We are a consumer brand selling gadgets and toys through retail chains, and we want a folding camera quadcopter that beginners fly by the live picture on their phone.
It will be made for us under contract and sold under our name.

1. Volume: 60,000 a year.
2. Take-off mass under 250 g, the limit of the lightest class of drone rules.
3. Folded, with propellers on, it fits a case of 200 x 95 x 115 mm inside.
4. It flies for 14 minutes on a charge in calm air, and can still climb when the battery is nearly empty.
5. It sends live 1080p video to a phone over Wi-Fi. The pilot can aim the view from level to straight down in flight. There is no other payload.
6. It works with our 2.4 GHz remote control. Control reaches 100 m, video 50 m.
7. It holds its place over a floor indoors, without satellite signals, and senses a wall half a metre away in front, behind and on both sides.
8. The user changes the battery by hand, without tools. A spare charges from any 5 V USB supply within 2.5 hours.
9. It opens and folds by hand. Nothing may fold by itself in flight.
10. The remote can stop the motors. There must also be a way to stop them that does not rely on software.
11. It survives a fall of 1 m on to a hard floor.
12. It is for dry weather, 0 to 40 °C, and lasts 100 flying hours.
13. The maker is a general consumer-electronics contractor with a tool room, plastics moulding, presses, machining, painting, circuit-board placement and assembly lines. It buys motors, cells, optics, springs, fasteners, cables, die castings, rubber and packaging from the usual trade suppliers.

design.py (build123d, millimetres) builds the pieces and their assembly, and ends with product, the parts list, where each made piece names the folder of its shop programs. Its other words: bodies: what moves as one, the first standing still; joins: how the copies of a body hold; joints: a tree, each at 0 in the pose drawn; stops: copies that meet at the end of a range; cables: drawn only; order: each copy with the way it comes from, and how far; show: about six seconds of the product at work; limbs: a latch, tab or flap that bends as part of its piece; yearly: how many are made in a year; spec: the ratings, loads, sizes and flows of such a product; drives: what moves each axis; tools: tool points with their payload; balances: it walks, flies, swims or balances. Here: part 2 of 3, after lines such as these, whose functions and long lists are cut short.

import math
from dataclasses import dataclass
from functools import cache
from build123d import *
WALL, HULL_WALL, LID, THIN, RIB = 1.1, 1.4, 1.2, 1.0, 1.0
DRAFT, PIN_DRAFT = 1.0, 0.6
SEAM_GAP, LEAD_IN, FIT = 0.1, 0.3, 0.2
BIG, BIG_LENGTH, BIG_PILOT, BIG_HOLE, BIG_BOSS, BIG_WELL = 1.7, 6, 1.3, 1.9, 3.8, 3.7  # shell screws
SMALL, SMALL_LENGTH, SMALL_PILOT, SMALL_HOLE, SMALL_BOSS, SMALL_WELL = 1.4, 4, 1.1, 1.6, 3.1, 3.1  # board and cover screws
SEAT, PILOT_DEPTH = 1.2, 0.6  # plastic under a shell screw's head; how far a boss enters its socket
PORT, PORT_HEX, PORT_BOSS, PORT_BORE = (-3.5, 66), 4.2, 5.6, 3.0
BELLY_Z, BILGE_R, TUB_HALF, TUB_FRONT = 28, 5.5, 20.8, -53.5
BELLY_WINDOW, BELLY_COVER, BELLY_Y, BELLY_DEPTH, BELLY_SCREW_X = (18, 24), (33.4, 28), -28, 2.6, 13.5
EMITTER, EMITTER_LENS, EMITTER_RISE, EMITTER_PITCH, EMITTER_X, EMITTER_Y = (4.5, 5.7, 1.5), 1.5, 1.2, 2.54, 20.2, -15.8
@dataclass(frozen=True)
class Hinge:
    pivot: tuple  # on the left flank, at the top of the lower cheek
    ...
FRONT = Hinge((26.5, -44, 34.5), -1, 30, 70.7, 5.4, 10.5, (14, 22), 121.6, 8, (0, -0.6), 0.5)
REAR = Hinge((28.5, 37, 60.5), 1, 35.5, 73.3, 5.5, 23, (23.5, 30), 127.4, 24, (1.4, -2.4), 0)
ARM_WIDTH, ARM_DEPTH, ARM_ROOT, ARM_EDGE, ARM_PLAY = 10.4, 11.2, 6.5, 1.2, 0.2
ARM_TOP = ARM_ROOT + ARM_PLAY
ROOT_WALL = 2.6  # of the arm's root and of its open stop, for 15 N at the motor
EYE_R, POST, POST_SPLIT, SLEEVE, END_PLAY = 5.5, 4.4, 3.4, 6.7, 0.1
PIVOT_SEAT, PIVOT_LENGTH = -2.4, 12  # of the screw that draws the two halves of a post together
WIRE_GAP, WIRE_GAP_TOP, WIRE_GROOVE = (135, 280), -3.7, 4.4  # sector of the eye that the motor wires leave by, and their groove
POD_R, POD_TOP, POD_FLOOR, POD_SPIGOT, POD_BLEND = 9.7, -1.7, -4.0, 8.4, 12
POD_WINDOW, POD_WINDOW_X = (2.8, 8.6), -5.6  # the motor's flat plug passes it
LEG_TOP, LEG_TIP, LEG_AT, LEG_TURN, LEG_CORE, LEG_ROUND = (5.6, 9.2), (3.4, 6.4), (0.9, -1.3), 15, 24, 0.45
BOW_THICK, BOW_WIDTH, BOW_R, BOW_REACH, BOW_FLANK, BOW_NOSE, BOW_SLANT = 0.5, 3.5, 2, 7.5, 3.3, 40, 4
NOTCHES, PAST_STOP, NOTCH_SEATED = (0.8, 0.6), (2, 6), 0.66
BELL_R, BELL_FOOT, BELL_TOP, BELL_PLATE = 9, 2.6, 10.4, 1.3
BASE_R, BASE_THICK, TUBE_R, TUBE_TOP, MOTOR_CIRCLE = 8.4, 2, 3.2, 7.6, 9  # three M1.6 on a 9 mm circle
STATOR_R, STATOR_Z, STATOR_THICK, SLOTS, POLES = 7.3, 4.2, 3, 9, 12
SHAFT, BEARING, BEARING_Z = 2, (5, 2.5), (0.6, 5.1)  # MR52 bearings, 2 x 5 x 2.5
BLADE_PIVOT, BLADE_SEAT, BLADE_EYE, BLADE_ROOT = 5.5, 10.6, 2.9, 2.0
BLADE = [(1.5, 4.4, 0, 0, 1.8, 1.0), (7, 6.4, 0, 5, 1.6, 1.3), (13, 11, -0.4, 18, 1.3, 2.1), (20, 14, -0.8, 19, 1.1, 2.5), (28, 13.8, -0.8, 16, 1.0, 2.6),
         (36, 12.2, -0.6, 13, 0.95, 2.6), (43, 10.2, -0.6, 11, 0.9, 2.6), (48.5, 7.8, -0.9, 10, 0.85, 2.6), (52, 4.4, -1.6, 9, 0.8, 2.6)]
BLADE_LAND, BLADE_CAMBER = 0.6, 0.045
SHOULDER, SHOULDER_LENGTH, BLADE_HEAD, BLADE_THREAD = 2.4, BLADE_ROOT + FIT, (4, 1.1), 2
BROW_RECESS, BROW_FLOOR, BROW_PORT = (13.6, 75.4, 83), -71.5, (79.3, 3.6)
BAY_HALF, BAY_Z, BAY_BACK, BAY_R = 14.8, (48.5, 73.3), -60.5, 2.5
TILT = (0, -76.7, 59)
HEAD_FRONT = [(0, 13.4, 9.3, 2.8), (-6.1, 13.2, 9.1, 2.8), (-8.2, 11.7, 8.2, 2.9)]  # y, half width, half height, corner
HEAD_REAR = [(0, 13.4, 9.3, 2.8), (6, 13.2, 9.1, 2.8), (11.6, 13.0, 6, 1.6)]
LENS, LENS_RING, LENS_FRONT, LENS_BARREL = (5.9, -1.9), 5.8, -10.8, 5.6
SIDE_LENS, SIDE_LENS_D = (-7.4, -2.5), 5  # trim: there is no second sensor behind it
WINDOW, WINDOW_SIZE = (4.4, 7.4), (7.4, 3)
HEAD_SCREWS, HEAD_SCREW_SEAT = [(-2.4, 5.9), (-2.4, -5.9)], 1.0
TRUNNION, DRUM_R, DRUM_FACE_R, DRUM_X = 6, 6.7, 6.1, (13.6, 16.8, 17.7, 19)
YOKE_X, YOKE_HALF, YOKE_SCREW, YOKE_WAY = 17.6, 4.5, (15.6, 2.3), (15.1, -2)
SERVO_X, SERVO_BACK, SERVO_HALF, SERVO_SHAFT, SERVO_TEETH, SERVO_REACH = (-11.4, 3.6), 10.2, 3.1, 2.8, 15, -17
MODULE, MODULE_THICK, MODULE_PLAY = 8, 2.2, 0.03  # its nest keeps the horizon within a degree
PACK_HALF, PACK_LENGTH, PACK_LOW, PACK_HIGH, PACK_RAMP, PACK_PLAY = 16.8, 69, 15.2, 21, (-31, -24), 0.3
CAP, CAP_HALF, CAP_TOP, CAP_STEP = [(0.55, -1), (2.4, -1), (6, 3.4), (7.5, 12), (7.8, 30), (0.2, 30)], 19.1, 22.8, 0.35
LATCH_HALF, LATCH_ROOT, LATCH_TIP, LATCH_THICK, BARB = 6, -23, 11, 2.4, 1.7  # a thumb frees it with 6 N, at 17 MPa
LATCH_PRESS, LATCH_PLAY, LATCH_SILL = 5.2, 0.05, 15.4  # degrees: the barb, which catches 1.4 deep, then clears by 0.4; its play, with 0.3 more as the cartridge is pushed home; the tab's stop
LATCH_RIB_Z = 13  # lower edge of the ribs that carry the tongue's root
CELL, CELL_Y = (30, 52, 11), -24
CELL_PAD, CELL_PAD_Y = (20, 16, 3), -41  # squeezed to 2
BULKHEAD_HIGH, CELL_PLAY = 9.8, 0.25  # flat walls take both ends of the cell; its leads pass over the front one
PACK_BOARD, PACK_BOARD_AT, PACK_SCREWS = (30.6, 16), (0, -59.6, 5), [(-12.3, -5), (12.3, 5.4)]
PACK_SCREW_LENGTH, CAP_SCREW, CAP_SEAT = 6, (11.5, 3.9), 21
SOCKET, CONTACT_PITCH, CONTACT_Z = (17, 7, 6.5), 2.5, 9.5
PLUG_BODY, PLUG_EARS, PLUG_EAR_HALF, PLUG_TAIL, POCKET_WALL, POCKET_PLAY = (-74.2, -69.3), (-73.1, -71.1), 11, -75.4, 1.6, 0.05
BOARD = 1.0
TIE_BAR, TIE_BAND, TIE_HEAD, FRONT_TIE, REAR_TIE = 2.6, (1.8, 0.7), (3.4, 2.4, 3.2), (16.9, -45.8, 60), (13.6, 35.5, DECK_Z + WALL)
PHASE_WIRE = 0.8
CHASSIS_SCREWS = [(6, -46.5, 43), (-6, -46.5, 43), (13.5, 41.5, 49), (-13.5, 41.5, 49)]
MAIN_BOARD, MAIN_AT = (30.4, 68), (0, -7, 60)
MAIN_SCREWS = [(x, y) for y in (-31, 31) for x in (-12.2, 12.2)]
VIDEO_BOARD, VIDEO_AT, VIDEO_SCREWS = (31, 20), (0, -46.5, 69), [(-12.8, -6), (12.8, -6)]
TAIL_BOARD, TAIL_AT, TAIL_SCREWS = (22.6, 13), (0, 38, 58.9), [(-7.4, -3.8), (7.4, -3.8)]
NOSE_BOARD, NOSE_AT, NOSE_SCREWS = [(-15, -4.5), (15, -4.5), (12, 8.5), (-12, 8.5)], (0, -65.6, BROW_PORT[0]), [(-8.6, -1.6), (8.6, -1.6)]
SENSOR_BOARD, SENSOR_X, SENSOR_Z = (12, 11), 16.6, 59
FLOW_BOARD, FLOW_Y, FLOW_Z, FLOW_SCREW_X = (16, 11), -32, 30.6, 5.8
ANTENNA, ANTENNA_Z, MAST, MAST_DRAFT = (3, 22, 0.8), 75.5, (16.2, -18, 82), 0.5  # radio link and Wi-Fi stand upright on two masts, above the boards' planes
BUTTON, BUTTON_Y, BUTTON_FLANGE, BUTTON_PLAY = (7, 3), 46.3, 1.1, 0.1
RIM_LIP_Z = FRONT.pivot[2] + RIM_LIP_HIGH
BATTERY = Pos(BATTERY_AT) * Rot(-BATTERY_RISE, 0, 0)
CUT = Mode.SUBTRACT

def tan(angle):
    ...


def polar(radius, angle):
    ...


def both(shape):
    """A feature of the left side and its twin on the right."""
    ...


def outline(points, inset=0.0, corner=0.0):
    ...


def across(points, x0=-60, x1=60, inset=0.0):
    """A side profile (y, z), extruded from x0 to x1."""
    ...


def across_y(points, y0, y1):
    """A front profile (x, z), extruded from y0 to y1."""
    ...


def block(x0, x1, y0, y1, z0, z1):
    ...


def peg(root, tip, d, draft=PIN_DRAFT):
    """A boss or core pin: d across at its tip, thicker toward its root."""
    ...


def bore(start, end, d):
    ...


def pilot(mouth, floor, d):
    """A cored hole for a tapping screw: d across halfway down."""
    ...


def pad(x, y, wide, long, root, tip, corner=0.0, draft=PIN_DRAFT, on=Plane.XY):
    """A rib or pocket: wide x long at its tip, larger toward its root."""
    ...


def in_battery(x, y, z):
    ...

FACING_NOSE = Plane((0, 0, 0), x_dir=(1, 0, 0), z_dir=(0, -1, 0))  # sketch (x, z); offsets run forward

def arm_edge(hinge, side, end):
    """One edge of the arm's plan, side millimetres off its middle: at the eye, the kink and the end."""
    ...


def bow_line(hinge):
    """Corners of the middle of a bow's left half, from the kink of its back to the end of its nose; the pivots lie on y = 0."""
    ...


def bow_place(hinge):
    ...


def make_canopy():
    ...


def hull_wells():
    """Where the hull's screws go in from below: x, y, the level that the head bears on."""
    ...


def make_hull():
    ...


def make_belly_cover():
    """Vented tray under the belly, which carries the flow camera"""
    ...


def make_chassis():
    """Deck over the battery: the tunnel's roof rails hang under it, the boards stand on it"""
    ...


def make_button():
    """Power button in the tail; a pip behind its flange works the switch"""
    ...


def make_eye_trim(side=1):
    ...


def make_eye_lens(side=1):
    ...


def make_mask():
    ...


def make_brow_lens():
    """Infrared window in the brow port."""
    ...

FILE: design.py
# ================================================================ Camera
def head_shell(rows, inset=0.0):
    """Half of the head: ruled through octagons. With an inset, its room, which runs out past the split."""
    way = math.copysign(1, rows[-1][0])
    wires = []
    for k, (y, wide, high, corner) in enumerate(rows):
        y -= way * inset * (1, 0.35, 1)[k]
        shrink = inset * (1, 1, 0.6)[k]
        w, h, c = wide - (inset if way > 0 else shrink), high - shrink, corner - 0.58 * shrink
        wires.append(Wire.make_polygon([(x, y, z) for x, z in ((w, h - c), (w - c, h), (c - w, h), (-w, h - c), (-w, c - h), (c - w, -h), (w - c, -h), (w, c - h))]))
    return Solid.make_loft(wires, True)


def trunnion_holes():
    return both(bore((11.5, 0, 0), (15, 0, 0), TRUNNION + 0.2))


FACE_Y = HEAD_FRONT[-1][0]
MODULE_Y = FACE_Y + WALL


def make_camera_front():
    along = lambda at, y: (at[0], y, at[1])
    with BuildPart() as part:
        add(head_shell(HEAD_FRONT))
        add(pad(*WINDOW, WINDOW_SIZE[0] + 2.2, WINDOW_SIZE[1] + 2.2, 0, -FACE_Y + 0.4, 0.9, DRAFT, FACING_NOSE))
        add(peg(along(LENS, FACE_Y + 2.5), along(LENS, LENS_FRONT), 2 * LENS_RING, 2))
        add(peg(along(SIDE_LENS, FACE_Y + 2), along(SIDE_LENS, FACE_Y - 0.5), SIDE_LENS_D + 2.2, 3))
        add(head_shell(HEAD_FRONT, WALL), mode=CUT)
        add(Solid.make_cone(LENS_RING - 0.95, LENS_BARREL / 2 + 0.7, FACE_Y - LENS_FRONT - 0.2, Plane(along(LENS, LENS_FRONT), z_dir=(0, 1, 0))), mode=CUT)
        add(bore(along(LENS, LENS_FRONT), along(LENS, FACE_Y + 1.5), LENS_BARREL + FIT), mode=CUT)
        add(bore(along(SIDE_LENS, FACE_Y - 1), along(SIDE_LENS, FACE_Y), SIDE_LENS_D + FIT), mode=CUT)
        add(pad(*WINDOW, WINDOW_SIZE[0] + FIT, WINDOW_SIZE[1] + FIT, 10, -FACE_Y, 0.4, 0, FACING_NOSE), mode=CUT)
        # screw bosses, and ribs that hold the servo's nose
        for at in HEAD_SCREWS:
            add(peg(along(at, FACE_Y + 0.5), along(at, 0), SMALL_BOSS))
            add(pad(at[0], 1.3 * at[1], 2.4, 3, -FACE_Y - 0.5, 0, on=FACING_NOSE) & head_shell(HEAD_FRONT, THIN / 2))
            add(pilot(along(at, 0), along(at, FACE_Y + 2.5), SMALL_PILOT), mode=CUT)
        nest = MODULE / 2 + MODULE_PLAY
        for x in (-9, LENS[0] - nest - RIB / 2 - 0.1):
            add(pad(x, 0, RIB, 5, -FACE_Y - 0.5, SERVO_HALF + FIT / 2, on=FACING_NOSE))
        # two ribs square the camera module, and a tongue in each corner locates the rear half
        inside = head_shell(HEAD_FRONT, THIN / 2)
        for side, thick in ((1, RIB), (-1, 3)):
            add(pad(LENS[0], LENS[1] + side * (nest + thick / 2), MODULE - 2, thick, -FACE_Y - 0.5, -MODULE_Y - MODULE_THICK, on=FACING_NOSE) & inside)
        _, wide, high, corner = HEAD_FRONT[0]
        room = [inside & block(-20, 20, -20, 0, -20, 20), head_shell(HEAD_REAR, THIN + 0.08) & block(-20, 20, 0, 20, -20, 20)]
        for x, z in ((1, 1), (1, -1), (-1, 1), (-1, -1)):
            tongue = pad(0, 0, 2.4, RIB, -FACE_Y - 0.5, -1.4, on=FACING_NOSE).moved(Pos(x * (wide - corner / 2 - 0.8), 0, z * (high - corner / 2 - 0.8)) * Rot(0, -45 * x * z, 0))
            add([tongue & half for half in room])
        add(trunnion_holes(), mode=CUT)
    return part.part


def well_notches():
    """Where the screw wells break out of the head's sloping back"""
    return [pad(x, 1.3 * z, SMALL_WELL + 0.2, 3.6, -HEAD_REAR[-1][0] - 1, -6.6, on=FACING_NOSE) for x, z in HEAD_SCREWS]


def make_camera_rear():
    along = lambda at, y: (at[0], y, at[1])
    back = HEAD_REAR[-1][0]
    with BuildPart() as part:
        add(head_shell(HEAD_REAR))
        add(head_shell(HEAD_REAR, THIN), mode=CUT)
        inside = head_shell(HEAD_REAR, THIN / 2)
        # screw wells, and ribs that nest the servo
        add([peg(along(at, back), along(at, 0), SMALL_WELL + 2 * THIN, 0.5) & inside for at in HEAD_SCREWS])
        add([pad(x, 1.3 * z, SMALL_WELL + 2 * THIN, 3.6, -back, 0, draft=0.5, on=FACING_NOSE) & inside for x, z in HEAD_SCREWS])
        add([pad(x, 0, RIB, 18, -back, -3.6, draft=0.5, on=FACING_NOSE) & inside for x in (-9, 2)])
        add([pad(x, 0, 1.4, 4, -back, -4, draft=0.5, on=FACING_NOSE) & inside for x in (SERVO_X[0] - 0.8, SERVO_X[1] + 0.8)])
        add(pad(sum(SERVO_X) / 2, 0, SERVO_X[1] - SERVO_X[0] + FIT, 2 * SERVO_HALF + FIT, 1, -SERVO_BACK - FIT / 2, 0, 0.5, FACING_NOSE), mode=CUT)
        for at in HEAD_SCREWS:
            add([peg(along(at, back + 1), along(at, HEAD_SCREW_SEAT), SMALL_WELL, 0.5), bore(along(at, -1), along(at, 2), SMALL_HOLE)], mode=CUT)
        add(trunnion_holes() + well_notches(), mode=CUT)
    return part.part


YOKE_END = BAY_BACK - TILT[1]


def yoke_body(inset=0.0):
    inner, waist, neck, face = DRUM_X
    with BuildPart() as part:
        with BuildSketch(Plane.XY):
            Polygon((inner - inset, 0), (face - inset, 0), (face - inset, DRUM_FACE_R - 0.1 - inset), (neck - 0.4 * inset, DRUM_FACE_R - inset),
                    (waist - 0.4 * inset, DRUM_R - 0.1 - inset), (inner - inset, DRUM_R - inset), align=None)
        revolve(axis=Axis.X)
    return part.solid()


def spline(grow=0.0):
    """The servo's output, with one gap left out as its index"""
    return [polar(SERVO_SHAFT / 2 + grow - 0.25 * (k % 2), 180 * k / SERVO_TEETH) for k in range(2 * SERVO_TEETH) if k != SERVO_TEETH]


def make_yoke(side=1):
    """Drum and arm. The left trunnion is slit, so that the leads are laid in from the side; the right one is pressed on to the servo's spline."""
    inner, face = DRUM_X[0], DRUM_X[-1]
    with BuildPart() as part:
        add(yoke_body())
        add(pad(YOKE_END / 2, 0, YOKE_END, 2 * YOKE_HALF - 0.1, inner, YOKE_X, on=Plane.YZ))
        add(yoke_body(WALL + 0.1), mode=CUT)
        with BuildSketch(Plane.YZ.offset(face)):
            Circle(DRUM_FACE_R - 0.7)
            Circle(DRUM_FACE_R - 1.6, mode=CUT)
        extrude(amount=-0.3, mode=CUT)
        # trunnion, lead channel and screw hole
        add(peg((face - 1, 0, 0), (HEAD_FRONT[0][1] - THIN, 0, 0), TRUNNION))
        chamfer(part.edges().group_by(Axis.X)[0], LEAD_IN)
        if side > 0:
            add(peg((12, 0, 0), (face - WALL - 0.1, 0, 0), TRUNNION - 2 * THIN), mode=CUT)
            add(pad(2.5, -0.5, 3, 2.4, 12, YOKE_X - THIN, on=Plane.YZ), mode=CUT)
        else:
            add([across(spline(-0.02), 12, 0.4 - SERVO_REACH), peg((12, 0, 0), (HEAD_FRONT[0][1] - THIN + LEAD_IN, 0, 0), SERVO_SHAFT, 30)], mode=CUT)
        add(pad(YOKE_END / 2 + 2.5, YOKE_WAY[1], YOKE_END - 2, 2.8, 13, YOKE_X - THIN, on=Plane.YZ), mode=CUT)
        add(bore((YOKE_SCREW[0], YOKE_END + 1, YOKE_SCREW[1]), (YOKE_SCREW[0], YOKE_END - 7, YOKE_SCREW[1]), SMALL_PILOT), mode=CUT)
        if side < 0:
            mirror(about=Plane.YZ, mode=Mode.REPLACE)
    return part.part


def make_servo_case():
    with BuildPart() as part:
        add(block(*SERVO_X, -SERVO_HALF, SERVO_BACK, -SERVO_HALF, SERVO_HALF))
        fillet(part.edges().filter_by(Axis.X), 0.6)
        add(bore((SERVO_X[0], 0, 0), (SERVO_X[0] + 3, 0, 0), SERVO_SHAFT + 0.08), mode=CUT)
    return part.part


def make_servo_shaft():
    with BuildPart() as part:
        with BuildSketch(Plane.YZ.offset(SERVO_REACH + LEAD_IN)):
            Polygon(*spline(), align=None)
        extrude(amount=SERVO_X[0] - SERVO_REACH - 1)
        add([bore((SERVO_X[0] + 2.9, 0, 0), (SERVO_X[0] - 0.8, 0, 0), SERVO_SHAFT), peg((SERVO_REACH + LEAD_IN, 0, 0), (SERVO_REACH, 0, 0), SERVO_SHAFT - 0.9, 30)])
    return part.part


def make_camera_module():
    """Sensor board, holder and lens barrel; z = 0 on the holder's shoulder."""
    with BuildPart() as part:
        with BuildSketch():
            RectangleRounded(MODULE, MODULE, 1.6)
        extrude(amount=-MODULE_THICK)
        Cylinder(LENS_BARREL / 2, 1.4, align=(Align.CENTER, Align.CENTER, Align.MIN))
    return part.part


def make_lens(d):
    with BuildPart() as part:
        with BuildSketch(Plane.XZ):
            with BuildLine():
                Polyline((d / 2, 0.4), (d / 2, 0), (0, 0), (0, 1))
                RadiusArc((0, 1), (d / 2, 0.4), (d * d / 4 + 0.36) / 1.2)
            make_face()
        revolve(axis=Axis.Z)
    return part.part


def make_window():
    with BuildPart() as part:
        with BuildSketch():
            RectangleRounded(*WINDOW_SIZE, 0.4)
        extrude(amount=0.5)
    return part.part


# ================================================================ Arms (origin on the pivot at the arm's top, x along the arm)
def arm_plan(hinge, inset):
    half = ARM_WIDTH / 2 - inset
    return arm_edge(hinge, -half, hinge.length) + arm_edge(hinge, half, hinge.length)[::-1]


def channel_plan(hinge, inset):
    """The channel in the arm, which narrows between the thick walls of the root"""
    sides = []
    for side in (-1, 1):
        narrow, wide = (side * (ARM_WIDTH / 2 - wall - inset) for wall in (ROOT_WALL, THIN))
        sides.append(arm_edge(hinge, narrow, hinge.ramp[1] - 3) + [(x, hinge.offset + wide) for x in (hinge.ramp[1], hinge.length)])
    return sides[0] + sides[1][::-1]


def arm_underside(hinge, lift=0.0):
    """The line of the arm's lower edge (x, z), lifted by a wall."""
    slide = 0.3 * lift
    return [(-40, lift - ARM_ROOT), (hinge.ramp[0] + slide, lift - ARM_ROOT), (hinge.ramp[1] + slide, lift - ARM_DEPTH), (hinge.length + 40, lift - ARM_DEPTH)]


def lengthwise(points):
    return across_y(points, -50, 50)


def under_arm(hinge, lift=0.0):
    return lengthwise(arm_underside(hinge, lift) + [(hinge.length + 40, -70), (-40, -70)])


def cover_screws(hinge):
    return [(hinge.ramp[1] + 4, hinge.offset - 1), (hinge.length - 15, hinge.offset - 1)]


COVER, COVER_SEAT, COVER_START = 1.15, -ARM_DEPTH + 1.3, 9.5
MOTOR_SCREWS = [polar(MOTOR_CIRCLE / 2, angle) for angle in (0, 120, 240)]


def arm_body(hinge, inset=0.0):
    """Eye, beam and pod as a solid; with an inset, the channel inside."""
    motor, low = (hinge.length, hinge.offset), -ARM_DEPTH - inset
    rise = ARM_DEPTH * tan(DRAFT)
    with BuildPart() as part:
        for z, lean in ((low, 0), (-inset, rise)):
            with BuildSketch(Plane.XY.offset(z)) as plan:
                Polygon(*(channel_plan(hinge, inset - THIN + lean) if inset else arm_plan(hinge, lean)), align=None)
                if not inset:
                    with Locations(motor):
                        Circle(POD_R - lean)
                    fillet([v for v in plan.vertices() if hinge.length - POD_R < v.X < hinge.length], POD_BLEND + lean)
        loft(ruled=True)
        if not inset:
            fillet([e for e in part.edges().group_by(Axis.Z)[-1] if e.center().X > 1], ARM_EDGE)
        nose = hinge.length - POD_R
        floor = POD_TOP - (POD_TOP - POD_FLOOR + WALL) * inset / THIN
        add(lengthwise([(nose - 4 - inset, 1 - inset), (nose - 4 - inset, -inset), (nose + 0.5 - inset, POD_TOP - inset), (nose + 0.6 - inset, floor - 0.01 * bool(inset)),
                        (nose + 20, floor - 0.01 * bool(inset)), (nose + 20, 1)]), mode=CUT)
        add(peg((*motor, low), (*motor, floor), 2 * (POD_R - inset - rise), DRAFT) if inset else peg((0, 0, low), (0, 0, 0), 2 * EYE_R))
    return part.solid()


def eye_sector(first, last):
    """A drafted wedge under the eye's solid top."""
    with BuildPart() as part:
        for z, more in ((WIRE_GAP_TOP, 0), (-ARM_ROOT - 1, DRAFT)):
            with BuildSketch(Plane.XY.offset(z)):
                Polygon((0, 0), *[polar(9, first - more + (last - first + 2 * more) * k / 4) for k in range(5)], align=None)
        loft(ruled=True)
    return part.solid()


def wire_way(hinge):
    """The groove round the sleeve, and the gap in the eye's wall that the motor wires leave by"""
    first, last = (angle - hinge.sweep for angle in WIRE_GAP)
    root = math.degrees(math.atan2(hinge.offset, hinge.kink))
    with BuildPart() as part:
        add(peg((0, 0, -ARM_ROOT - 1), (0, 0, WIRE_GAP_TOP), 2 * WIRE_GROOVE) & eye_sector(root - 50, first + 10))
        add(eye_sector(first, last))
        add(peg((0, 0, 0), (0, 0, -ARM_ROOT - 2), SLEEVE - 0.05), mode=CUT)
    return part.solid()


def sleeve_bore():
    return peg((0, 0, 0.5), (0, 0, -ARM_ROOT), POST + FIT, 0.5)


def make_arm(hinge, hand=1):
    motor = (hinge.length, hinge.offset)
    with BuildPart() as part:
        add(arm_body(hinge))
        add([arm_body(hinge, THIN), under_arm(hinge)], mode=CUT)
        add(peg((*motor, POD_TOP + 0.5), (*motor, POD_FLOOR), 2 * BASE_R + FIT, DRAFT), mode=CUT)
        # motor screws, shaft and wire openings
        with BuildSketch(Plane.XY.offset(POD_FLOOR)), Locations(motor):
            Circle(2)
            with Locations(*MOTOR_SCREWS):
                Circle(0.9)
            with Locations((POD_WINDOW_X, 0)):
                RectangleRounded(*POD_WINDOW, 0.8)
        extrude(amount=-WALL - 0.3, mode=CUT)
        # bosses for the cover
        for x, y in cover_screws(hinge):
            add(peg((x, y, -THIN / 2), (x, y, COVER_SEAT + THIN), SMALL_BOSS))
            add(bore((x, y, -ARM_DEPTH), (x, y, -THIN - 0.5), SMALL_PILOT), mode=CUT)
        # bearing sleeve, wire way and the two detent notches
        add(peg((0, 0, -THIN / 2), (0, 0, -ARM_ROOT), 2 * WIRE_GROOVE - 0.6))
        add([sleeve_bore(), peg((0, 0, 0), (0, 0, -LEAD_IN - 0.1), POST + FIT, 45), wire_way(hinge)], mode=CUT)
        nose = BOW_R + BOW_THICK
        for depth, angle in zip(NOTCHES, (180 - PAST_STOP[0], 180 + hinge.fold + PAST_STOP[1])):
            at = polar(EYE_R - depth + nose, angle - hinge.sweep)
            add(peg((*at, 0.5), (*at, WIRE_GAP_TOP - FIT), 2 * nose, 0.5), mode=CUT)
        if hand < 0:
            mirror(about=Plane.XZ, mode=Mode.REPLACE)
    return part.part


def leg_place(hinge):
    return Pos(hinge.length + LEG_AT[0], hinge.offset + LEG_AT[1], -ARM_DEPTH) * Rot(0, 0, LEG_TURN)


def leg(hinge, inset=0.0, depth=None):
    length = hinge.pivot[2] + ARM_TOP - ARM_DEPTH
    with BuildPart() as part:
        for down in (-0.8 - inset, depth or length):
            with BuildSketch(Plane.XY.offset(-down)):
                thick, wide = (top + (tip - top) * down / length - 2 * inset for top, tip in zip(LEG_TOP, LEG_TIP))
                RectangleRounded(thick, wide, LEG_ROUND * thick)
        loft(ruled=True)
        if not inset:
            fillet(part.edges().group_by(Axis.Z)[0], 0.6)
    return part.solid().moved(leg_place(hinge))


def pod_spigot(hinge):
    """A ring that seats the cover in the pod, open toward the wires; on a front cover, ribs carry the leg's walls on to it"""
    motor, foot, top = (hinge.length, hinge.offset), COVER / 2 - ARM_DEPTH, POD_FLOOR - WALL - SEAM_GAP
    outside = peg((*motor, foot), (*motor, top), 2 * (POD_SPIGOT - (top - foot) * tan(DRAFT)), DRAFT)
    with BuildPart() as part:
        add(outside)
        add([peg((*motor, top + 1), (*motor, foot), 2 * (POD_SPIGOT - THIN - 0.2)), pad(hinge.length - 9, hinge.offset, 10, 9, top + 1, foot)], mode=CUT)
        if hinge is FRONT:
            ribs = [pad(side * (LEG_TOP[0] - RIB) / 2, 0, RIB, 24, COVER / 2, 4.4) for side in (1, -1)] + [pad(7.8, side * 2.2, 11, RIB, COVER / 2, 4.4) for side in (1, -1)]
            add([rib.moved(leg_place(hinge)) & peg((*motor, foot), (*motor, top), 2 * POD_SPIGOT - 1.2) for rib in ribs])
    return part.solid()


def make_arm_cover(hinge, hand=1):
    """Let into the arm from below."""
    with BuildPart() as part:
        with BuildSketch(Plane.XY.offset(-ARM_DEPTH)):
            add(outline(channel_plan(hinge, 0.25)))
            with Locations((hinge.length, hinge.offset)):
                Circle(POD_SPIGOT)
            Rectangle(2 * COVER_START, 30, rotation=math.degrees(math.atan2(hinge.offset, hinge.kink)), mode=CUT)
        extrude(amount=ARM_DEPTH)
        add(under_arm(hinge, COVER), mode=Mode.INTERSECT)
        add(under_arm(hinge), mode=CUT)
        for x, y in cover_screws(hinge):
            add(peg((x, y, -ARM_DEPTH + 0.5), (x, y, COVER_SEAT + THIN), SMALL_WELL + 2 * THIN))
            add([bore((x, y, -ARM_DEPTH), (x, y, COVER_SEAT), SMALL_WELL), bore((x, y, -ARM_DEPTH), (x, y, 0), SMALL_HOLE)], mode=CUT)
        if hinge is FRONT:
            add(leg(hinge))
            add(leg(hinge, THIN, LEG_CORE), mode=CUT)
        add(pod_spigot(hinge))
        if hand < 0:
            mirror(about=Plane.XZ, mode=Mode.REPLACE)
    return part.part


def make_bow(hinge):
    """Detent spring of a pair of arms"""
    half = bow_line(hinge)
    with BuildPart() as part:
        with BuildSketch():
            with BuildLine():
                FilletPolyline(*[(-x, y) for x, y in half[:0:-1]], *half, radius=BOW_R + BOW_THICK / 2)
            trace(line_width=BOW_THICK)
        extrude(amount=BOW_WIDTH)
    return part.part


# ================================================================ Motor and blades
def ring(inner, outer, z0, z1):
    return bore((0, 0, z0), (0, 0, z1), 2 * outer) - bore((0, 0, z0), (0, 0, z1), 2 * inner)


def make_motor_base():
    with BuildPart() as part:
        with BuildSketch():
            Circle(BASE_R)
            with PolarLocations(7.2, 3, 60):
                RectangleRounded(6.4, 4.6, 1.2, mode=CUT)
            with Locations(*MOTOR_SCREWS):
                Circle(0.8, mode=CUT)
        extrude(amount=BASE_THICK)
        add(bore((0, 0, 0), (0, 0, TUBE_TOP), 2 * TUBE_R))
        add(bore((0, 0, 0), (0, 0, TUBE_TOP), 4), mode=CUT)
        add([bore((0, 0, 0), (0, 0, BEARING_Z[0] + BEARING[1]), BEARING[0]), bore((0, 0, BEARING_Z[1]), (0, 0, TUBE_TOP), BEARING[0])], mode=CUT)
    return part.part


def make_motor_stator():
    with BuildPart() as part:
        with BuildSketch(Plane.XY.offset(STATOR_Z)):
            Circle(STATOR_R)
            Circle(STATOR_R - 0.6, mode=CUT)
            with PolarLocations(STATOR_R - 0.3, SLOTS, 180 / SLOTS):
                Rectangle(1.4, 1.1, mode=CUT)
            with PolarLocations(5.2, SLOTS):
                Rectangle(3.4, 1.2)
            Circle(TUBE_R + 0.7)
            Circle(TUBE_R, mode=CUT)
        extrude(amount=STATOR_THICK)
    return part.part


def make_motor_winding():
    with BuildPart() as part:
        with BuildSketch(Plane.YZ.offset(4)) as turn, Locations((0, STATOR_Z + STATOR_THICK / 2)):
            RectangleRounded(2.7, STATOR_THICK + 2, 1.1)
            Rectangle(1.2, STATOR_THICK, mode=CUT)
        coil = extrude(turn.sketch, 2.5, mode=Mode.PRIVATE)
        with PolarLocations(0, SLOTS):
            add(coil)
        add(ring(3.9, 4.8, STATOR_Z - 1.2, STATOR_Z - 0.5))
    return part.part


def make_motor_bearing():
    with BuildPart() as part:
        add(ring(SHAFT / 2, BEARING[0] / 2, 0, BEARING[1]))
        add([ring(1.45, 2.05, 0, 0.15), ring(1.45, 2.05, BEARING[1] - 0.15, BEARING[1])], mode=CUT)
    return part.part


def make_motor_bell():
    with BuildPart() as part:
        add(bore((0, 0, BELL_FOOT), (0, 0, BELL_TOP), 2 * BELL_R))
        chamfer(part.edges().group_by(Axis.Z)[-1], 0.6)
        add(bore((0, 0, 0), (0, 0, BELL_TOP - BELL_PLATE), 2 * BELL_R - 1.4), mode=CUT)
        add(ring(BELL_R - 0.12, BELL_R + 1, BELL_TOP - 2.1, BELL_TOP - 1.9), mode=CUT)
        with BuildSketch(Plane.XY.offset(BELL_TOP)) as windows:
            Circle(BELL_R - 1.7)
            Circle(2.7, mode=CUT)
            Rectangle(20, 2.6, mode=CUT)
            Rectangle(1.4, 20, mode=CUT)
            fillet(windows.vertices(), 0.6)
        extrude(amount=-BELL_PLATE, mode=CUT)
        add([bore((0, 0, TUBE_TOP + 0.05), (0, 0, BELL_TOP), 2.9), bore((0, 0, BELL_TOP - BELL_PLATE), (0, 0, BELL_TOP + 0.7), 4.8)])
        chamfer(part.edges().group_by(Axis.Z)[-1], 0.4)
        for x in (BLADE_PIVOT, -BLADE_PIVOT):
            add(bore((x, 0, BLADE_SEAT - 2.1), (x, 0, BLADE_SEAT), 3.6))
            add(bore((x, 0, 8), (x, 0, 12), 1.6), mode=CUT)
        add(bore((0, 0, 0), (0, 0, 12), SHAFT - 0.04), mode=CUT)
    return part.part


def make_motor_magnets():
    with BuildPart() as part:
        with BuildSketch(Plane.XY.offset(STATOR_Z - 0.6)):
            Circle(BELL_R - 0.7)
            Circle(STATOR_R + 0.2, mode=CUT)
            with PolarLocations(STATOR_R + 0.3, POLES):
                Rectangle(1.1, 0.7, mode=CUT)
        extrude(amount=STATOR_THICK + 1.2)
    return part.part


def make_motor_shaft():
    """With its retaining clip."""
    with BuildPart() as part:
        add(bore((0, 0, -0.4), (0, 0, BELL_TOP + 0.7), SHAFT - 0.04))
        add(bore((0, 0, 0.15), (0, 0, BEARING_Z[0] - 0.05), 3.4))
    return part.part


def blade_line(row, y):
    """Height of the blade's chord line."""
    return row[5] + (y - row[2]) * tan(row[3])

def blade_camber(row):
    return BLADE_CAMBER * row[1] * min(row[3] / 10, 1)


def make_blade(hand=1):
    """Hand 1 turns anticlockwise seen from above."""
    sections = []
    for row in BLADE:
        x, chord, sweep, _, thick, _ = row
        trail, lead, camber = sweep - chord / 2, sweep + chord / 2, blade_camber(row)
        at = lambda y, up: (x, y, blade_line(row, y) + up)
        land = max(BLADE_LAND, thick - 0.6) / 2
        sections.append(Wire([Edge.make_bezier(at(trail, land), at(sweep, 2 * (camber + thick / 2) - land), at(lead, land)), Edge.make_line(at(lead, land), at(lead, -land)),
                              Edge.make_bezier(at(lead, -land), at(sweep, 2 * (camber - thick / 2) + land), at(trail, -land)), Edge.make_line(at(trail, -land), at(trail, land))]))
    with BuildPart() as part:
        add(Solid.make_loft(sections))
        add(bore((0, 0, 0), (0, 0, BLADE_ROOT), 2 * BLADE_EYE))
        add(bore((0, 0, -1), (0, 0, 3), SHOULDER + FIT), mode=CUT)
        if hand < 0:
            mirror(about=Plane.XZ, mode=Mode.REPLACE)
    return part.part


BLADE_NECK, BLADE_KEY = 1.38, (1.5, 0.8)


def make_blade_screw():
    """M1.6 shoulder screw; z = 0 on the shoulder, which seats on the bell"""
    head, top = BLADE_HEAD[0] / 2, SHOULDER_LENGTH + BLADE_HEAD[1]
    with BuildPart() as part:
        with BuildSketch(Plane.XZ):
            Polygon((0, -BLADE_THREAD), (0.8, -BLADE_THREAD), (0.8, -0.35), (BLADE_NECK / 2, -0.35), (BLADE_NECK / 2, 0), (SHOULDER / 2, 0), (SHOULDER / 2, SHOULDER_LENGTH),
                    (head, SHOULDER_LENGTH), (head, top - 0.4), (head - 0.4, top), (0, top), align=None)
        revolve(axis=Axis.Z)
        with BuildSketch(Plane.XY.offset(top)):
            RegularPolygon(BLADE_KEY[0] / 2, 6, major_radius=False)
        extrude(amount=-BLADE_KEY[1], mode=CUT)
    return part.part


# ================================================================ Battery
def pack_top(drop=0.0):
    """All that lies under the cartridge's top, lowered by drop."""
    line = [(-100, PACK_LOW), (PACK_RAMP[0] + 0.4 * drop, PACK_LOW), (PACK_RAMP[1] + 0.4 * drop, PACK_HIGH), (drop + CAP_STEP, PACK_HIGH), (drop + CAP_STEP + 0.05, CAP_TOP), (50, CAP_TOP)]
    return across([(y, z - drop) for y, z in line] + [(50, -40), (-100, -40)])


def pack_body(inset=0.0):
    with BuildPart() as part:
        add(pad(0, (2 - PACK_LENGTH) / 2 + inset, 2 * (PACK_HALF - inset), PACK_LENGTH + 2, 30, inset, 1.5 - inset, 0.5))
        cap = across(CAP, inset=inset)
        add(cap & pad(0, 0, 2 * (CAP_HALF - inset), 30, 32, -2, 0, DRAFT))
    return part.solid()


USB_Y, USB = -2.4, (8.4, 3.4)
PACK_WELLS = [(x, y + PACK_BOARD_AT[1], PACK_BOARD_AT[2] - SEAT) for x, y in PACK_SCREWS]


def pack_notches():
    """Openings in the tray's rim: blade socket, charging socket, latch."""
    sill = PACK_BOARD_AT[2] + BOARD
    return [pad(0, -PACK_LENGTH, SOCKET[0] + 0.2, 4, 20, sill), pad(PACK_HALF, PACK_BOARD_AT[1] + USB_Y, 3, USB[0], 20, sill - 0.3), pad(0, 8, 2 * LATCH_HALF + 2, 4, 30, LATCH_SILL)]


def pack_vents():
    """Slots under and over the charger"""
    return [pad(2.8 * k, PACK_BOARD_AT[1] + 3, 1.3, 7, -1, PACK_LOW + 1, 0.5, 0) for k in range(-2, 3)]


def make_battery_tray():
    with BuildPart() as part:
        add(pack_body())
        add(pack_body(THIN), mode=CUT)
        add(pack_top(LID), mode=Mode.INTERSECT)
        add(pack_notches() + pack_vents(), mode=CUT)
        # screw wells under the board, bosses for the lid, and ribs round the cell
        for x, y, z in PACK_WELLS:
            add(peg((x, y, 0.5), (x, y, PACK_BOARD_AT[2]), SMALL_WELL + 2 * THIN))
            add([peg((x, y, -1), (x, y, z), SMALL_WELL), bore((x, y, 0), (x, y, PACK_BOARD_AT[2]), SMALL_HOLE)], mode=CUT)
        add(both((peg((*CAP_SCREW, 0), (*CAP_SCREW, CAP_SEAT - SEAT), SMALL_BOSS, 0.5) + pad(CAP_SCREW[0], 6.2, 2.4, 3, 0, CAP_SEAT - SEAT)) & pack_body(THIN / 2)))
        add(both(pilot((*CAP_SCREW, CAP_SEAT - SEAT), (*CAP_SCREW, CAP_SEAT - PACK_SCREW_LENGTH - 0.6), SMALL_PILOT)), mode=CUT)
        reach = CELL[1] / 2 + CELL_PLAY + RIB / 2
        add(pad(0, CELL_Y - reach, 2 * PACK_HALF - THIN, RIB, 0.5, BULKHEAD_HIGH, draft=0.5))
        add(pad(0, CELL_Y + reach, 2 * CAP_SCREW[0], RIB, -1, BULKHEAD_HIGH, draft=0.5) & pack_body(THIN / 2))
        add(pad(PACK_WELLS[1][0], CELL_Y - reach - 0.8, 3.6, 1.6, 0.5, PACK_BOARD_AT[2]))
        add([twin for y in (CELL_Y - 16, CELL_Y + 16) for twin in both(pad(CELL[0] / 2 + CELL_PLAY + 0.55, y, 1.1, 10, 0.5, BULKHEAD_HIGH))])
    return part.part


def make_battery_lid():
    """With the latch tongue"""
    under = PACK_HIGH - LATCH_THICK
    with BuildPart() as part:
        add(pack_body())
        add(pack_top(), mode=Mode.INTERSECT)
        add(pack_top(LID), mode=CUT)
        add([block(-LATCH_HALF - 1, LATCH_HALF + 1, LATCH_ROOT, 20, 0, 30), *pack_vents()], mode=CUT)
        catch = -0.1 - HULL_WALL - LATCH_PLAY
        add(across([(PACK_RAMP[0], PACK_LOW - LID + 0.1), (PACK_RAMP[0] + 1.6, PACK_LOW - LID + 0.1), (LATCH_ROOT, under), (LATCH_TIP, under), (LATCH_TIP, PACK_HIGH), (catch, PACK_HIGH),
                    (catch, PACK_HIGH + BARB), (catch - 0.6, PACK_HIGH + BARB), (catch - 5, PACK_HIGH), (PACK_RAMP[1] + 0.5, PACK_HIGH)], -LATCH_HALF, LATCH_HALF))
        # a cross rib under the tongue's root, and a rib down each side of its slot
        beside = LATCH_HALF + 1 + LID / 2 + 0.2
        ribs = [pad(0, LATCH_ROOT - 1.2, 2 * beside, LID, PACK_HIGH, LATCH_RIB_Z), *both(pad(beside, PACK_RAMP[0] / 2 - 1, LID, -PACK_RAMP[0], PACK_HIGH, LATCH_RIB_Z))]
        add([rib & pack_top(LID / 2) for rib in ribs + both(pad(LATCH_HALF / 2, (PACK_RAMP[0] + LATCH_ROOT) / 2 - 1, LID, LATCH_ROOT - PACK_RAMP[0], PACK_HIGH, LATCH_RIB_Z))])
        add([pad(0, LATCH_TIP - 0.6 - 1.9 * k, 2 * LATCH_HALF - 1, 0.8, PACK_HIGH - 0.2, PACK_HIGH + 0.4, draft=10) for k in range(2)])
        add(both(pad(PACK_HALF - THIN - 0.55, CELL_PAD_Y, RIB, CELL_PAD[1], PACK_LOW - 0.5, PACK_LOW - 2)))
        add(pad(0, -PACK_LENGTH + 0.45, SOCKET[0], RIB, PACK_LOW - 0.5, PACK_BOARD_AT[2] + BOARD + SOCKET[2] + 0.1))
        add(pad(PACK_HALF - 0.45, PACK_BOARD_AT[1] + USB_Y, RIB, USB[0] - 0.2, PACK_LOW - 0.5, PACK_BOARD_AT[2] + BOARD + USB[1]))
        for x, y, z in PACK_WELLS:
            add(peg((x, y, PACK_LOW - 0.5), (x, y, PACK_BOARD_AT[2] + BOARD), SMALL_BOSS))
            add(pilot((x, y, PACK_BOARD_AT[2] + BOARD), (x, y, z + PACK_SCREW_LENGTH + 0.6), SMALL_PILOT), mode=CUT)
        add(both(peg((*CAP_SCREW, CAP_TOP - 0.5), (*CAP_SCREW, CAP_SEAT - SEAT), SMALL_WELL + 2 * THIN) + pad(CAP_SCREW[0], 1.8, 4.4, 2, CAP_TOP - 0.5, CAP_SEAT - SEAT)))
        add(both(bore((*CAP_SCREW, CAP_TOP), (*CAP_SCREW, CAP_SEAT), SMALL_WELL)) + both(bore((*CAP_SCREW, CAP_TOP), (*CAP_SCREW, CAP_SEAT - SEAT), SMALL_HOLE)), mode=CUT)
    return part.part


def make_cell():
    with BuildPart() as part:
        Box(*CELL, align=(Align.CENTER, Align.CENTER, Align.MIN))
        fillet(part.edges().filter_by(Axis.Y), 2)
    return part.part


def make_cell_pad():
    with BuildPart() as part:
        with BuildSketch():
            RectangleRounded(*CELL_PAD[:2], 2)
        extrude(amount=CELL_PAD[2])
    return part.part


CONTACTS = [(k - 2.5) * CONTACT_PITCH for k in range(6)]
CONTACT_THICK, CONTACT_HALF, CONTACT_REACH = 0.6, 1.8, 4.8
_, PLUG_Y, PLUG_BEND_Z = in_battery(0, PLUG_TAIL, CONTACT_Z)


def make_battery_socket():
    """Six-way blade socket, 2.5 mm pitch, in the cartridge's coordinates."""
    sill = PACK_BOARD_AT[2] + BOARD
    with BuildPart() as part:
        add(block(-SOCKET[0] / 2, SOCKET[0] / 2, -PACK_LENGTH, SOCKET[1] - PACK_LENGTH, sill, sill + SOCKET[2]))
        add([block(x - CONTACT_THICK / 2, x + CONTACT_THICK / 2, -PACK_LENGTH, 5.5 - PACK_LENGTH, CONTACT_Z - 2.2, CONTACT_Z + 2.2) for x in CONTACTS], mode=CUT)
        add([pad(x, CONTACT_Z, CONTACT_THICK, 4.4, PACK_LENGTH, PACK_LENGTH - 0.8, draft=35, on=FACING_NOSE) for x in CONTACTS], mode=CUT)
    return part.part


def make_battery_plug():
    """Six-way right-angle blade plug with ears, 2.5 mm pitch. Its long tails are formed upright, to the main board, and carry no load."""
    low, high, tip = CONTACT_Z - SOCKET[2] / 2, CONTACT_Z + SOCKET[2] / 2, CONTACT_REACH - PACK_LENGTH
    blade = [(PLUG_BODY[1], -CONTACT_HALF), (tip - 0.8, -CONTACT_HALF), (tip, 0.8 - CONTACT_HALF), (tip, CONTACT_HALF - 0.8), (tip - 0.8, CONTACT_HALF), (PLUG_BODY[1], CONTACT_HALF)]
    with BuildPart() as part:
        add([block(-SOCKET[0] / 2, SOCKET[0] / 2, *PLUG_BODY, low, high).moved(BATTERY), block(-PLUG_EAR_HALF, PLUG_EAR_HALF, *PLUG_EARS, low, high).moved(BATTERY)])
        for x0, x1 in ((x - CONTACT_THICK / 2, x + CONTACT_THICK / 2) for x in CONTACTS):
            add(across([(y, z + CONTACT_Z) for y, z in blade], x0, x1).moved(BATTERY))
            add([block(x0, x1, PLUG_TAIL, PLUG_BODY[0], CONTACT_Z - 0.5, CONTACT_Z + 0.5).moved(BATTERY), block(x0, x1, PLUG_Y - 0.5, PLUG_Y + 0.5, PLUG_BEND_Z - 0.4, MAIN_AT[2])])
    return part.part


# ================================================================ Boards and bought parts
def make_board(size, screws=(), corner=1.5):
    with BuildPart() as part:
        with BuildSketch():
            if isinstance(size, list):
                add(outline(size))
            else:
                RectangleRounded(*size, corner)
            if screws:
                with Locations(*screws):
                    Circle(SMALL_HOLE / 2, mode=CUT)
        extrude(amount=BOARD)
    return part.part


def make_main_board():
    return make_board(MAIN_BOARD, MAIN_SCREWS)


def make_nose_board():
    return make_board(NOSE_BOARD, NOSE_SCREWS)


def make_tail_board():
    return make_board(TAIL_BOARD, TAIL_SCREWS)


def make_sensor_board():
    return make_board(SENSOR_BOARD, corner=0.5)


def make_battery_board():
    return make_board(PACK_BOARD, PACK_SCREWS, 0.8)


def make_video_module():
    """Wi-Fi encoder: board, screening can and two JST SH 4 sockets."""
    with BuildPart() as part:
        add(make_board(VIDEO_BOARD, VIDEO_SCREWS))
        add([block(-9, 9, -4.5, 6, BOARD, BOARD + 2), block(-3, 3, -9.5, -5.3, BOARD, BOARD + 2.9), block(10, 15, 5, 9.5, BOARD, BOARD + 2.9)])
    return part.part


def make_flow_module():
    """Optical-flow camera: board, lens looking down, socket."""
    with BuildPart() as part:
        add(make_board(FLOW_BOARD, [(-FLOW_SCREW_X, 0), (FLOW_SCREW_X, 0)]))
        add([block(-3, 3, -3, 3, -2, 0), bore((0, 0, 0), (0, 0, -4.6), 4.8), block(-3, 3, -5.3, -1.3, BOARD, BOARD + 2.9)])
    return part.part


def make_antenna():
    """Printed dipole; its 0.81 mm coaxial lead starts in the middle and ends in a U.FL plug."""
    with BuildPart() as part:
        with BuildSketch():
            RectangleRounded(*ANTENNA[:2], 0.6)
        extrude(amount=ANTENNA[2])
    return part.part


def make_emitter():
    """Side-looking infrared LED; it shines along z, and a black sleeve covers all but its lens."""
    wide, high, thick = EMITTER
    with BuildPart() as part:
        add(block(-wide / 2, wide / 2, -EMITTER_RISE, high - EMITTER_RISE, -thick, 0))
        Sphere(EMITTER_LENS / 2)
    return part.part


def make_cable_tie():
    """Drawn tight round a bar of the chassis (y < 0) and three motor wires (y > 0), its tail cut off."""
    wide, thick = TIE_BAND
    with BuildPart() as part:
        with BuildSketch(), Locations((0, (PHASE_WIRE - WALL) / 2)):
            RectangleRounded(TIE_BAR + 2 * thick, WALL + PHASE_WIRE + 2 * thick, thick)
            Rectangle(TIE_BAR, WALL + PHASE_WIRE, mode=CUT)
        extrude(amount=wide / 2, both=True)
        with Locations((0, PHASE_WIRE + 0.1, 0)):
            Box(*TIE_HEAD, align=(Align.CENTER, Align.MIN, Align.CENTER))
    return part.part


def make_screw(d, length, head, high, point):
    with BuildPart() as part:
        with BuildSketch(Plane.XZ):
            Polygon((0, -length), (point[0] / 2, -length), (d / 2, point[1] - length), (d / 2, 0), (head / 2, 0), (head / 2, 0.55 * high), (0.34 * head, high), (0, high), align=None)
        revolve(axis=Axis.Z)
        with BuildSketch(Plane.XY.offset(high)):
            Rectangle(0.52 * head, 0.13 * head)
            Rectangle(0.13 * head, 0.52 * head)
        extrude(amount=-0.55 * high, mode=CUT)
    return part.part


# ================================================================ Where everything sits
# The sockets on the main board (x, y), and those of the small boards
MOTOR_SOCKET, MOTOR_PITCH = (10.2, 21.8), 1.5  # Molex Pico-Lock, one in each quarter, mouth outward
SOCKETS = {"nose": (0, -23.5), "video": (0, -17.6), "servo": (12.4, -11.5), "flow": (-11.8, -11.3), "left": (12.4, 11.5), "right": (-12.4, 11.5), "tail": (0, 31.1)}
ANTENNA_SOCKET, NOSE_LEAD, SENSOR_LEAD = (0, 26.15), (0, 5.2), (0, 1.8)
TAIL_LEAD = (0.5, -1)  # its plug and wires stand aft of the room that the rear detent spring works in
CELL_TABS, THERMISTOR = [(-12.6, 5.4), (-8.4, 5.4)], [(-4.9, 2.9), (-3.1, 2.9)]
# The drive: 4100 rpm/V is 2.33 mN m an ampere. Between two phases the winding has 0.19 ohm (25 turns of 0.25 wire a tooth, in delta);
# switches, shunt, plug and leads add 0.08, and the pack 0.027 for all four motors. Current: 0.3 + 1.8 (rpm / 8100)^2 A.
#   hover                   8100 rpm, 4.2 mN m, 2.1 A at 2.55 V
#   full throttle, 4.2 V   11300 rpm, 8.1 mN m, 3.8 A, 1.9 times the hover's thrust; 1.6 times at 3.7 V, 1.3 at 3.3 V
#   each controller reads its bridge's shunt through an amplifier, and holds a step of the throttle or a blocked rotor to MOTOR_AMPS: 8.1 mN m
MOTOR_AMPS, CELL_VOLTS = 3.8, 3.7


@dataclass(frozen=True)
class Corner:
    name: str
    hinge: Hinge
    side: int  # 1 left, -1 right
    rotor_angle: float  # of the blades, from the arm

    @property
    def hand(self):
        """1: the arm folds clockwise seen from above."""
        return self.side * self.hinge.aft

    @property
    def pivot(self):
        return self.side * self.hinge.pivot[0], *self.hinge.pivot[1:]

    @property
    def outward(self):
        return Pos(self.pivot) * Rot(0, 0, 90 - 90 * self.side)

    @property
    def arm(self):
        return self.outward * Pos(0, 0, ARM_TOP) * Rot(0, 0, self.hand * self.hinge.sweep)

    def on_arm(self, x, y, z):
        return self.arm * Pos(x, self.hand * y, z)

    @property
    def motor(self):
        return self.on_arm(self.hinge.length, self.hinge.offset, POD_FLOOR)

    @property
    def bell(self):
        return self.motor * Rot(0, 0, self.rotor_angle)

    @property
    def blades(self):
        return [self.bell * Rot(0, 0, turn) * Pos(BLADE_PIVOT, 0, BLADE_SEAT) for turn in (0, 180)]


CORNERS = [Corner("front left", FRONT, 1, 70), Corner("front right", FRONT, -1, 15), Corner("rear left", REAR, 1, 0), Corner("rear right", REAR, -1, 75)]
HEAD = Pos(TILT)
UPWARD, FORWARD = Rot(180, 0, 0), Rot(-90, 0, 0)  # the way that a screw is driven
LOOKING_OUT = Rot(90, 0, 0)
MAIN, VIDEO, TAIL, FLOW = Pos(MAIN_AT), Pos(VIDEO_AT), Pos(TAIL_AT), Pos(0, FLOW_Y, FLOW_Z)
NOSE = Pos(NOSE_AT) * LOOKING_OUT
PACK = BATTERY * Pos(PACK_BOARD_AT)
SENSORS = [Plane((side * SENSOR_X, PORT[0], SENSOR_Z + SENSOR_BOARD[1] / 2), x_dir=(0, side, 0), z_dir=(side, 0, 0)).location for side in (1, -1)]
EMITTERS = [Plane((side * EMITTER_X, EMITTER_Y, RIM_LIP_Z + EMITTER_RISE), x_dir=(0, side, 0), z_dir=(side, 0, 0)).location for side in (1, -1)]
ANTENNAS = [Plane((side * (MAST[0] - WALL / 2), *MAST[1:]), x_dir=(0, -side, 0), z_dir=(-side, 0, tan(MAST_DRAFT))).location * Pos(0, ANTENNA_Z - MAST[2], 0) for side in (1, -1)]
TIES = [Plane((side * at[0], *at[1:]), x_dir=x, z_dir=z).location for side in (1, -1) for at, x, z in ((FRONT_TIE, (0, side, 0), (0, 0, 1)), (REAR_TIE, (1, 0, 0), (0, -1, 0)))]

if __name__ == "__main__":
    shell_screw, pivot_screw = (make_screw(BIG, length, 3.2, 1.4, (0.3, 1.36)) for length in (BIG_LENGTH, PIVOT_LENGTH))
    small_screw, pack_screw = (make_screw(SMALL, length, 2.7, 1.16, (0.3, 1.12)) for length in (SMALL_LENGTH, PACK_SCREW_LENGTH))
    motor_screw = make_screw(1.6, 3, 3.2, 1.3, (1.2, 0.2))
    tie, blade_screw, sensor_board, antenna, emitter = make_cable_tie(), make_blade_screw(), make_sensor_board(), make_antenna(), make_emitter()
    base, stator, winding, bearing = make_motor_base(), make_motor_stator(), make_motor_winding(), make_motor_bearing()
    bell, magnets, shaft = make_motor_bell(), make_motor_magnets(), make_motor_shaft()
    blade_ccw, blade_cw = make_blade(1), make_blade(-1)
    front_left, front_right, rear_left, rear_right = CORNERS
    assembly = Compound(children=[
        Location() * make_hull(),  # Hull-1
        Location() * make_canopy(),  # Canopy-1
        Location() * make_mask(),  # Nose mask-1
        Location() * make_chassis(),  # Chassis-1
        Location() * make_belly_cover(),  # Belly cover-1
        Pos(0, BUTTON_Y, REAR.pivot[2]) * make_button(),  # Power button-1
        Location() * make_eye_trim(1),  # Left eye trim-1
        Location() * make_eye_trim(-1),  # Right eye trim-1
        Location() * make_eye_lens(1),  # Left eye lens-1
        Location() * make_eye_lens(-1),  # Right eye lens-1
        Pos(0, BROW_FLOOR + WALL, BROW_PORT[0]) * LOOKING_OUT * make_brow_lens(),  # Brow lens-1
        HEAD * make_camera_front(),  # Camera front-1
        HEAD * make_camera_rear(),  # Camera rear-1
        HEAD * make_yoke(1),  # Left yoke-1
        HEAD * make_yoke(-1),  # Right yoke-1
        HEAD * make_servo_case(),  # Tilt servo-1
        HEAD * make_servo_shaft(),  # Tilt servo shaft-1
        HEAD * Pos(LENS[0], MODULE_Y, LENS[1]) * LOOKING_OUT * make_camera_module(),  # Camera module-1
        HEAD * Pos(LENS[0], MODULE_Y - 1.4, LENS[1]) * LOOKING_OUT * make_lens(LENS_BARREL),  # Camera lens-1
        HEAD * Pos(SIDE_LENS[0], FACE_Y, SIDE_LENS[1]) * LOOKING_OUT * make_lens(SIDE_LENS_D),  # Side lens-1
        HEAD * Pos(WINDOW[0], FACE_Y, WINDOW[1]) * LOOKING_OUT * make_window(),  # Camera window-1
        front_left.arm * make_arm(FRONT, -1),  # Front left arm-1
        front_right.arm * make_arm(FRONT, 1),  # Front right arm-1
        rear_left.arm * make_arm(REAR, 1),  # Rear left arm-1
        rear_right.arm * make_arm(REAR, -1),  # Rear right arm-1
        front_left.arm * make_arm_cover(FRONT, -1),  # Front left leg-1
        front_right.arm * make_arm_cover(FRONT, 1),  # Front right leg-1
        rear_left.arm * make_arm_cover(REAR, 1),  # Rear left cover-1
        rear_right.arm * make_arm_cover(REAR, -1),  # Rear right cover-1
        bow_place(FRONT) * make_bow(FRONT),  # Front detent spring-1
        bow_place(REAR) * make_bow(REAR),  # Rear detent spring-1
        *[c.motor * base for c in CORNERS],  # Motor base
        *[c.motor * stator for c in CORNERS],  # Motor stator
        *[c.motor * winding for c in CORNERS],  # Motor winding
        *[c.motor * Pos(0, 0, z) * bearing for c in CORNERS for z in BEARING_Z],  # Motor bearing
        *[c.bell * bell for c in CORNERS],  # Motor bell
        *[c.bell * magnets for c in CORNERS],  # Motor magnets
        *[c.bell * shaft for c in CORNERS],  # Motor shaft
        *[at * Pos(0, 0, FIT / 2) * blade_ccw for c in CORNERS if c.hand > 0 for at in c.blades],  # Blade CCW
        *[at * Pos(0, 0, FIT / 2) * blade_cw for c in CORNERS if c.hand < 0 for at in c.blades],  # Blade CW
        *[at * blade_screw for c in CORNERS for at in c.blades],  # Blade screw
        BATTERY * make_battery_tray(),  # Battery tray-1
        BATTERY * make_battery_lid(),  # Battery lid-1
        BATTERY * Pos(0, CELL_Y, THIN) * make_cell(),  # Cell-1
        BATTERY * Pos(0, CELL_PAD_Y, PACK_LOW - LID - CELL_PAD[2]) * make_cell_pad(),  # Cell pad-1
        PACK * make_battery_board(),  # Battery board-1
        BATTERY * make_battery_socket(),  # Battery socket-1
        Location() * make_battery_plug(),  # Battery plug-1
        MAIN * make_main_board(),  # Main board-1
        NOSE * make_nose_board(),  # Nose board-1
        TAIL * make_tail_board(),  # Tail board-1
        *[at * sensor_board for at in SENSORS],  # Sensor board
        VIDEO * make_video_module(),  # Video module-1
        FLOW * make_flow_module(),  # Flow module-1
        *[at * antenna for at in ANTENNAS],  # Antenna
        *[at * emitter for at in EMITTERS],  # Flank emitter
        *[at * tie for at in TIES],  # Cable tie
        *[Pos(at) * UPWARD * pivot_screw for at in hull_wells()[:4]],  # Pivot screw
        *[Pos(at) * UPWARD * shell_screw for at in hull_wells()[4:]],  # Hull screw
        *[Pos(x, y, z + PILOT_DEPTH + SEAT) * shell_screw for x, y, z in CHASSIS_SCREWS],  # Chassis screw
        *[Pos(side * BELLY_SCREW_X, BELLY_Y, BELLY_Z - SEAT) * UPWARD * shell_screw for side in (1, -1)],  # Belly screw
        *[board * Pos(x, y, BOARD) * small_screw for board, screws in ((MAIN, MAIN_SCREWS), (TAIL, TAIL_SCREWS), (VIDEO, VIDEO_SCREWS)) for x, y in screws],  # Board screw
        *[BATTERY * at * pack_screw for at in [Pos(at) * UPWARD for at in PACK_WELLS] + [Pos(side * CAP_SCREW[0], CAP_SCREW[1], CAP_SEAT) for side in (1, -1)]],  # Battery screw
        *[FLOW * Pos(side * FLOW_SCREW_X, 0, BOARD) * small_screw for side in (1, -1)],  # Flow screw
        *[NOSE * Pos(x, y, 0) * UPWARD * small_screw for x, y in NOSE_SCREWS],  # Nose screw
        *[Pos(side * YOKE_SCREW[0], BAY_BACK + WALL, TILT[2] + YOKE_SCREW[1]) * FORWARD * small_screw for side in (1, -1)],  # Yoke screw
        *[HEAD * Pos(x, HEAD_SCREW_SEAT, z) * FORWARD * small_screw for x, z in HEAD_SCREWS],  # Camera screw
        *[c.on_arm(x, y, COVER_SEAT) * UPWARD * small_screw for c in CORNERS for x, y in cover_screws(c.hinge)],  # Cover screw
        *[c.motor * Pos(x, y, -WALL) * UPWARD * motor_screw for c in CORNERS for x, y in MOTOR_SCREWS],  # Motor screw
    ])

GREY, DARK, BLACK = "#7d8587 plastic", "#474d4e plastic", "#2b2d2e plastic"
MOTOR, SERVO = "brushless outrunner motor 1503 4100KV 0.19 ohm 3.7 V 14 W, with Pico-Lock plug", "micro servo 2 g 3.7 V 0.3 W"
SPRING_STRIP = "stainless spring steel 301"
TOUGH_NYLON = "toughened PA6"  # the arms and what is screwed to them bend in a fall, where ABS would snap


def made(name, finish, material="ABS", **more):
    return {name: {"folder": name.lower().replace(" ", "_"), "material": material, "finish": finish, **more}}


def bought(name, what, finish, material, grams, **more):
    return {name: {"bought": what, "finish": finish, "material": material, "grams": grams, **more}}


def tapped(points, z0, z1):
    return [{"male": False, "d": 1.6, "pitch": 0.35, "from": [x, y, z0], "to": [x, y, z1]} for x, y in points]


PIECES = {
    **made("Hull", GREY), **made("Canopy", GREY), **made("Nose mask", "#5c6668 plastic"), **made("Chassis", BLACK), **made("Belly cover", DARK),
    **made("Power button", "#d8dadb plastic", "PC"),
    **made("Left eye trim", "#f0a21c plastic"), **made("Right eye trim", "#f0a21c plastic"),
    **made("Left eye lens", "#30383c plastic", "PC"), **made("Right eye lens", "#30383c plastic", "PC"),
    **made("Camera front", "#3d3f3f plastic"), **made("Camera rear", "#3d3f3f plastic"), **made("Left yoke", DARK), **made("Right yoke", DARK),
    **made("Front left arm", DARK, TOUGH_NYLON), **made("Front right arm", DARK, TOUGH_NYLON), **made("Rear left arm", DARK, TOUGH_NYLON), **made("Rear right arm", DARK, TOUGH_NYLON),
    **made("Front left leg", DARK, TOUGH_NYLON), **made("Front right leg", DARK, TOUGH_NYLON), **made("Rear left cover", DARK, TOUGH_NYLON), **made("Rear right cover", DARK, TOUGH_NYLON),
    **made("Blade CCW", "#9a9c9e plastic", "PA6"), **made("Blade CW", "#9a9c9e plastic", "PA6"),
    **made("Battery tray", "#8b8e8e plastic"), **made("Battery lid", "#8b8e8e plastic"), **made("Cell pad", "black foam", "foam"),
    "Blade screw": {"folder": "blade_screw", "material": "cold-heading steel C10C", "finish": "zinc steel",
                    "threads": [{"male": True, "d": 1.6, "pitch": 0.35, "from": [0, 0, -0.35], "to": [0, 0, -BLADE_THREAD]}]},
    **made("Front detent spring", "stainless steel", SPRING_STRIP, flexible=True), **made("Rear detent spring", "stainless steel", SPRING_STRIP, flexible=True),
    **made("Main board", "green plastic", "FR4"), **made("Nose board", "green plastic", "FR4"), **made("Tail board", "green plastic", "FR4"),
    **made("Sensor board", "green plastic", "FR4"), **made("Battery board", "green plastic", "FR4"),
    **bought("Motor base", MOTOR, "black anodised aluminium", "aluminium", 1.0, threads=tapped(MOTOR_SCREWS, 0, BASE_THICK)),
    **bought("Motor stator", MOTOR, "steel", "steel", 1.5), **bought("Motor winding", MOTOR, "copper", "copper", 1.5),
    **bought("Motor bearing", MOTOR, "steel", "steel", 0.2),
    **bought("Motor bell", MOTOR, "chrome", "steel", 2.8, threads=tapped([(BLADE_PIVOT, 0), (-BLADE_PIVOT, 0)], BLADE_SEAT, BLADE_SEAT - 2.1)),
    **bought("Motor magnets", MOTOR, "nickel", "steel", 1.1), **bought("Motor shaft", MOTOR, "steel", "steel", 0.3),
    **bought("Tilt servo", SERVO, "black plastic", "PA6", 1.7), **bought("Tilt servo shaft", SERVO, "brass", "brass", 0.3),
    **bought("Camera module", "camera module 1080p 8 x 8, 3.3 V 0.3 W", "black plastic", "PC", 0.5),
    **bought("Camera lens", "camera module 1080p 8 x 8, 3.3 V 0.3 W", "#3a3f7a plastic", "glass", 0.05),
    **bought("Side lens", "plano-convex lens 5", "#3a3f7a plastic", "glass", 0.04),
    **bought("Camera window", "frosted cover glass 7.4 x 3 x 0.5", "#d9dad6 plastic", "glass", 0.03),
    **bought("Brow lens", "infrared-pass lens 3.4", "black plastic", "PC", 0.03),
    **bought("Video module", "Wi-Fi video module 1080p 3.7 V 1.2 W", "blue plastic", "FR4", 3.2),
    **bought("Flow module", "optical flow sensor module 3 V 0.1 W", "blue plastic", "FR4", 0.8),
    **bought("Antenna", "printed dipole antenna 2.4 GHz 22 x 3, coaxial lead with U.FL plug", "black plastic", "FR4", 0.15),
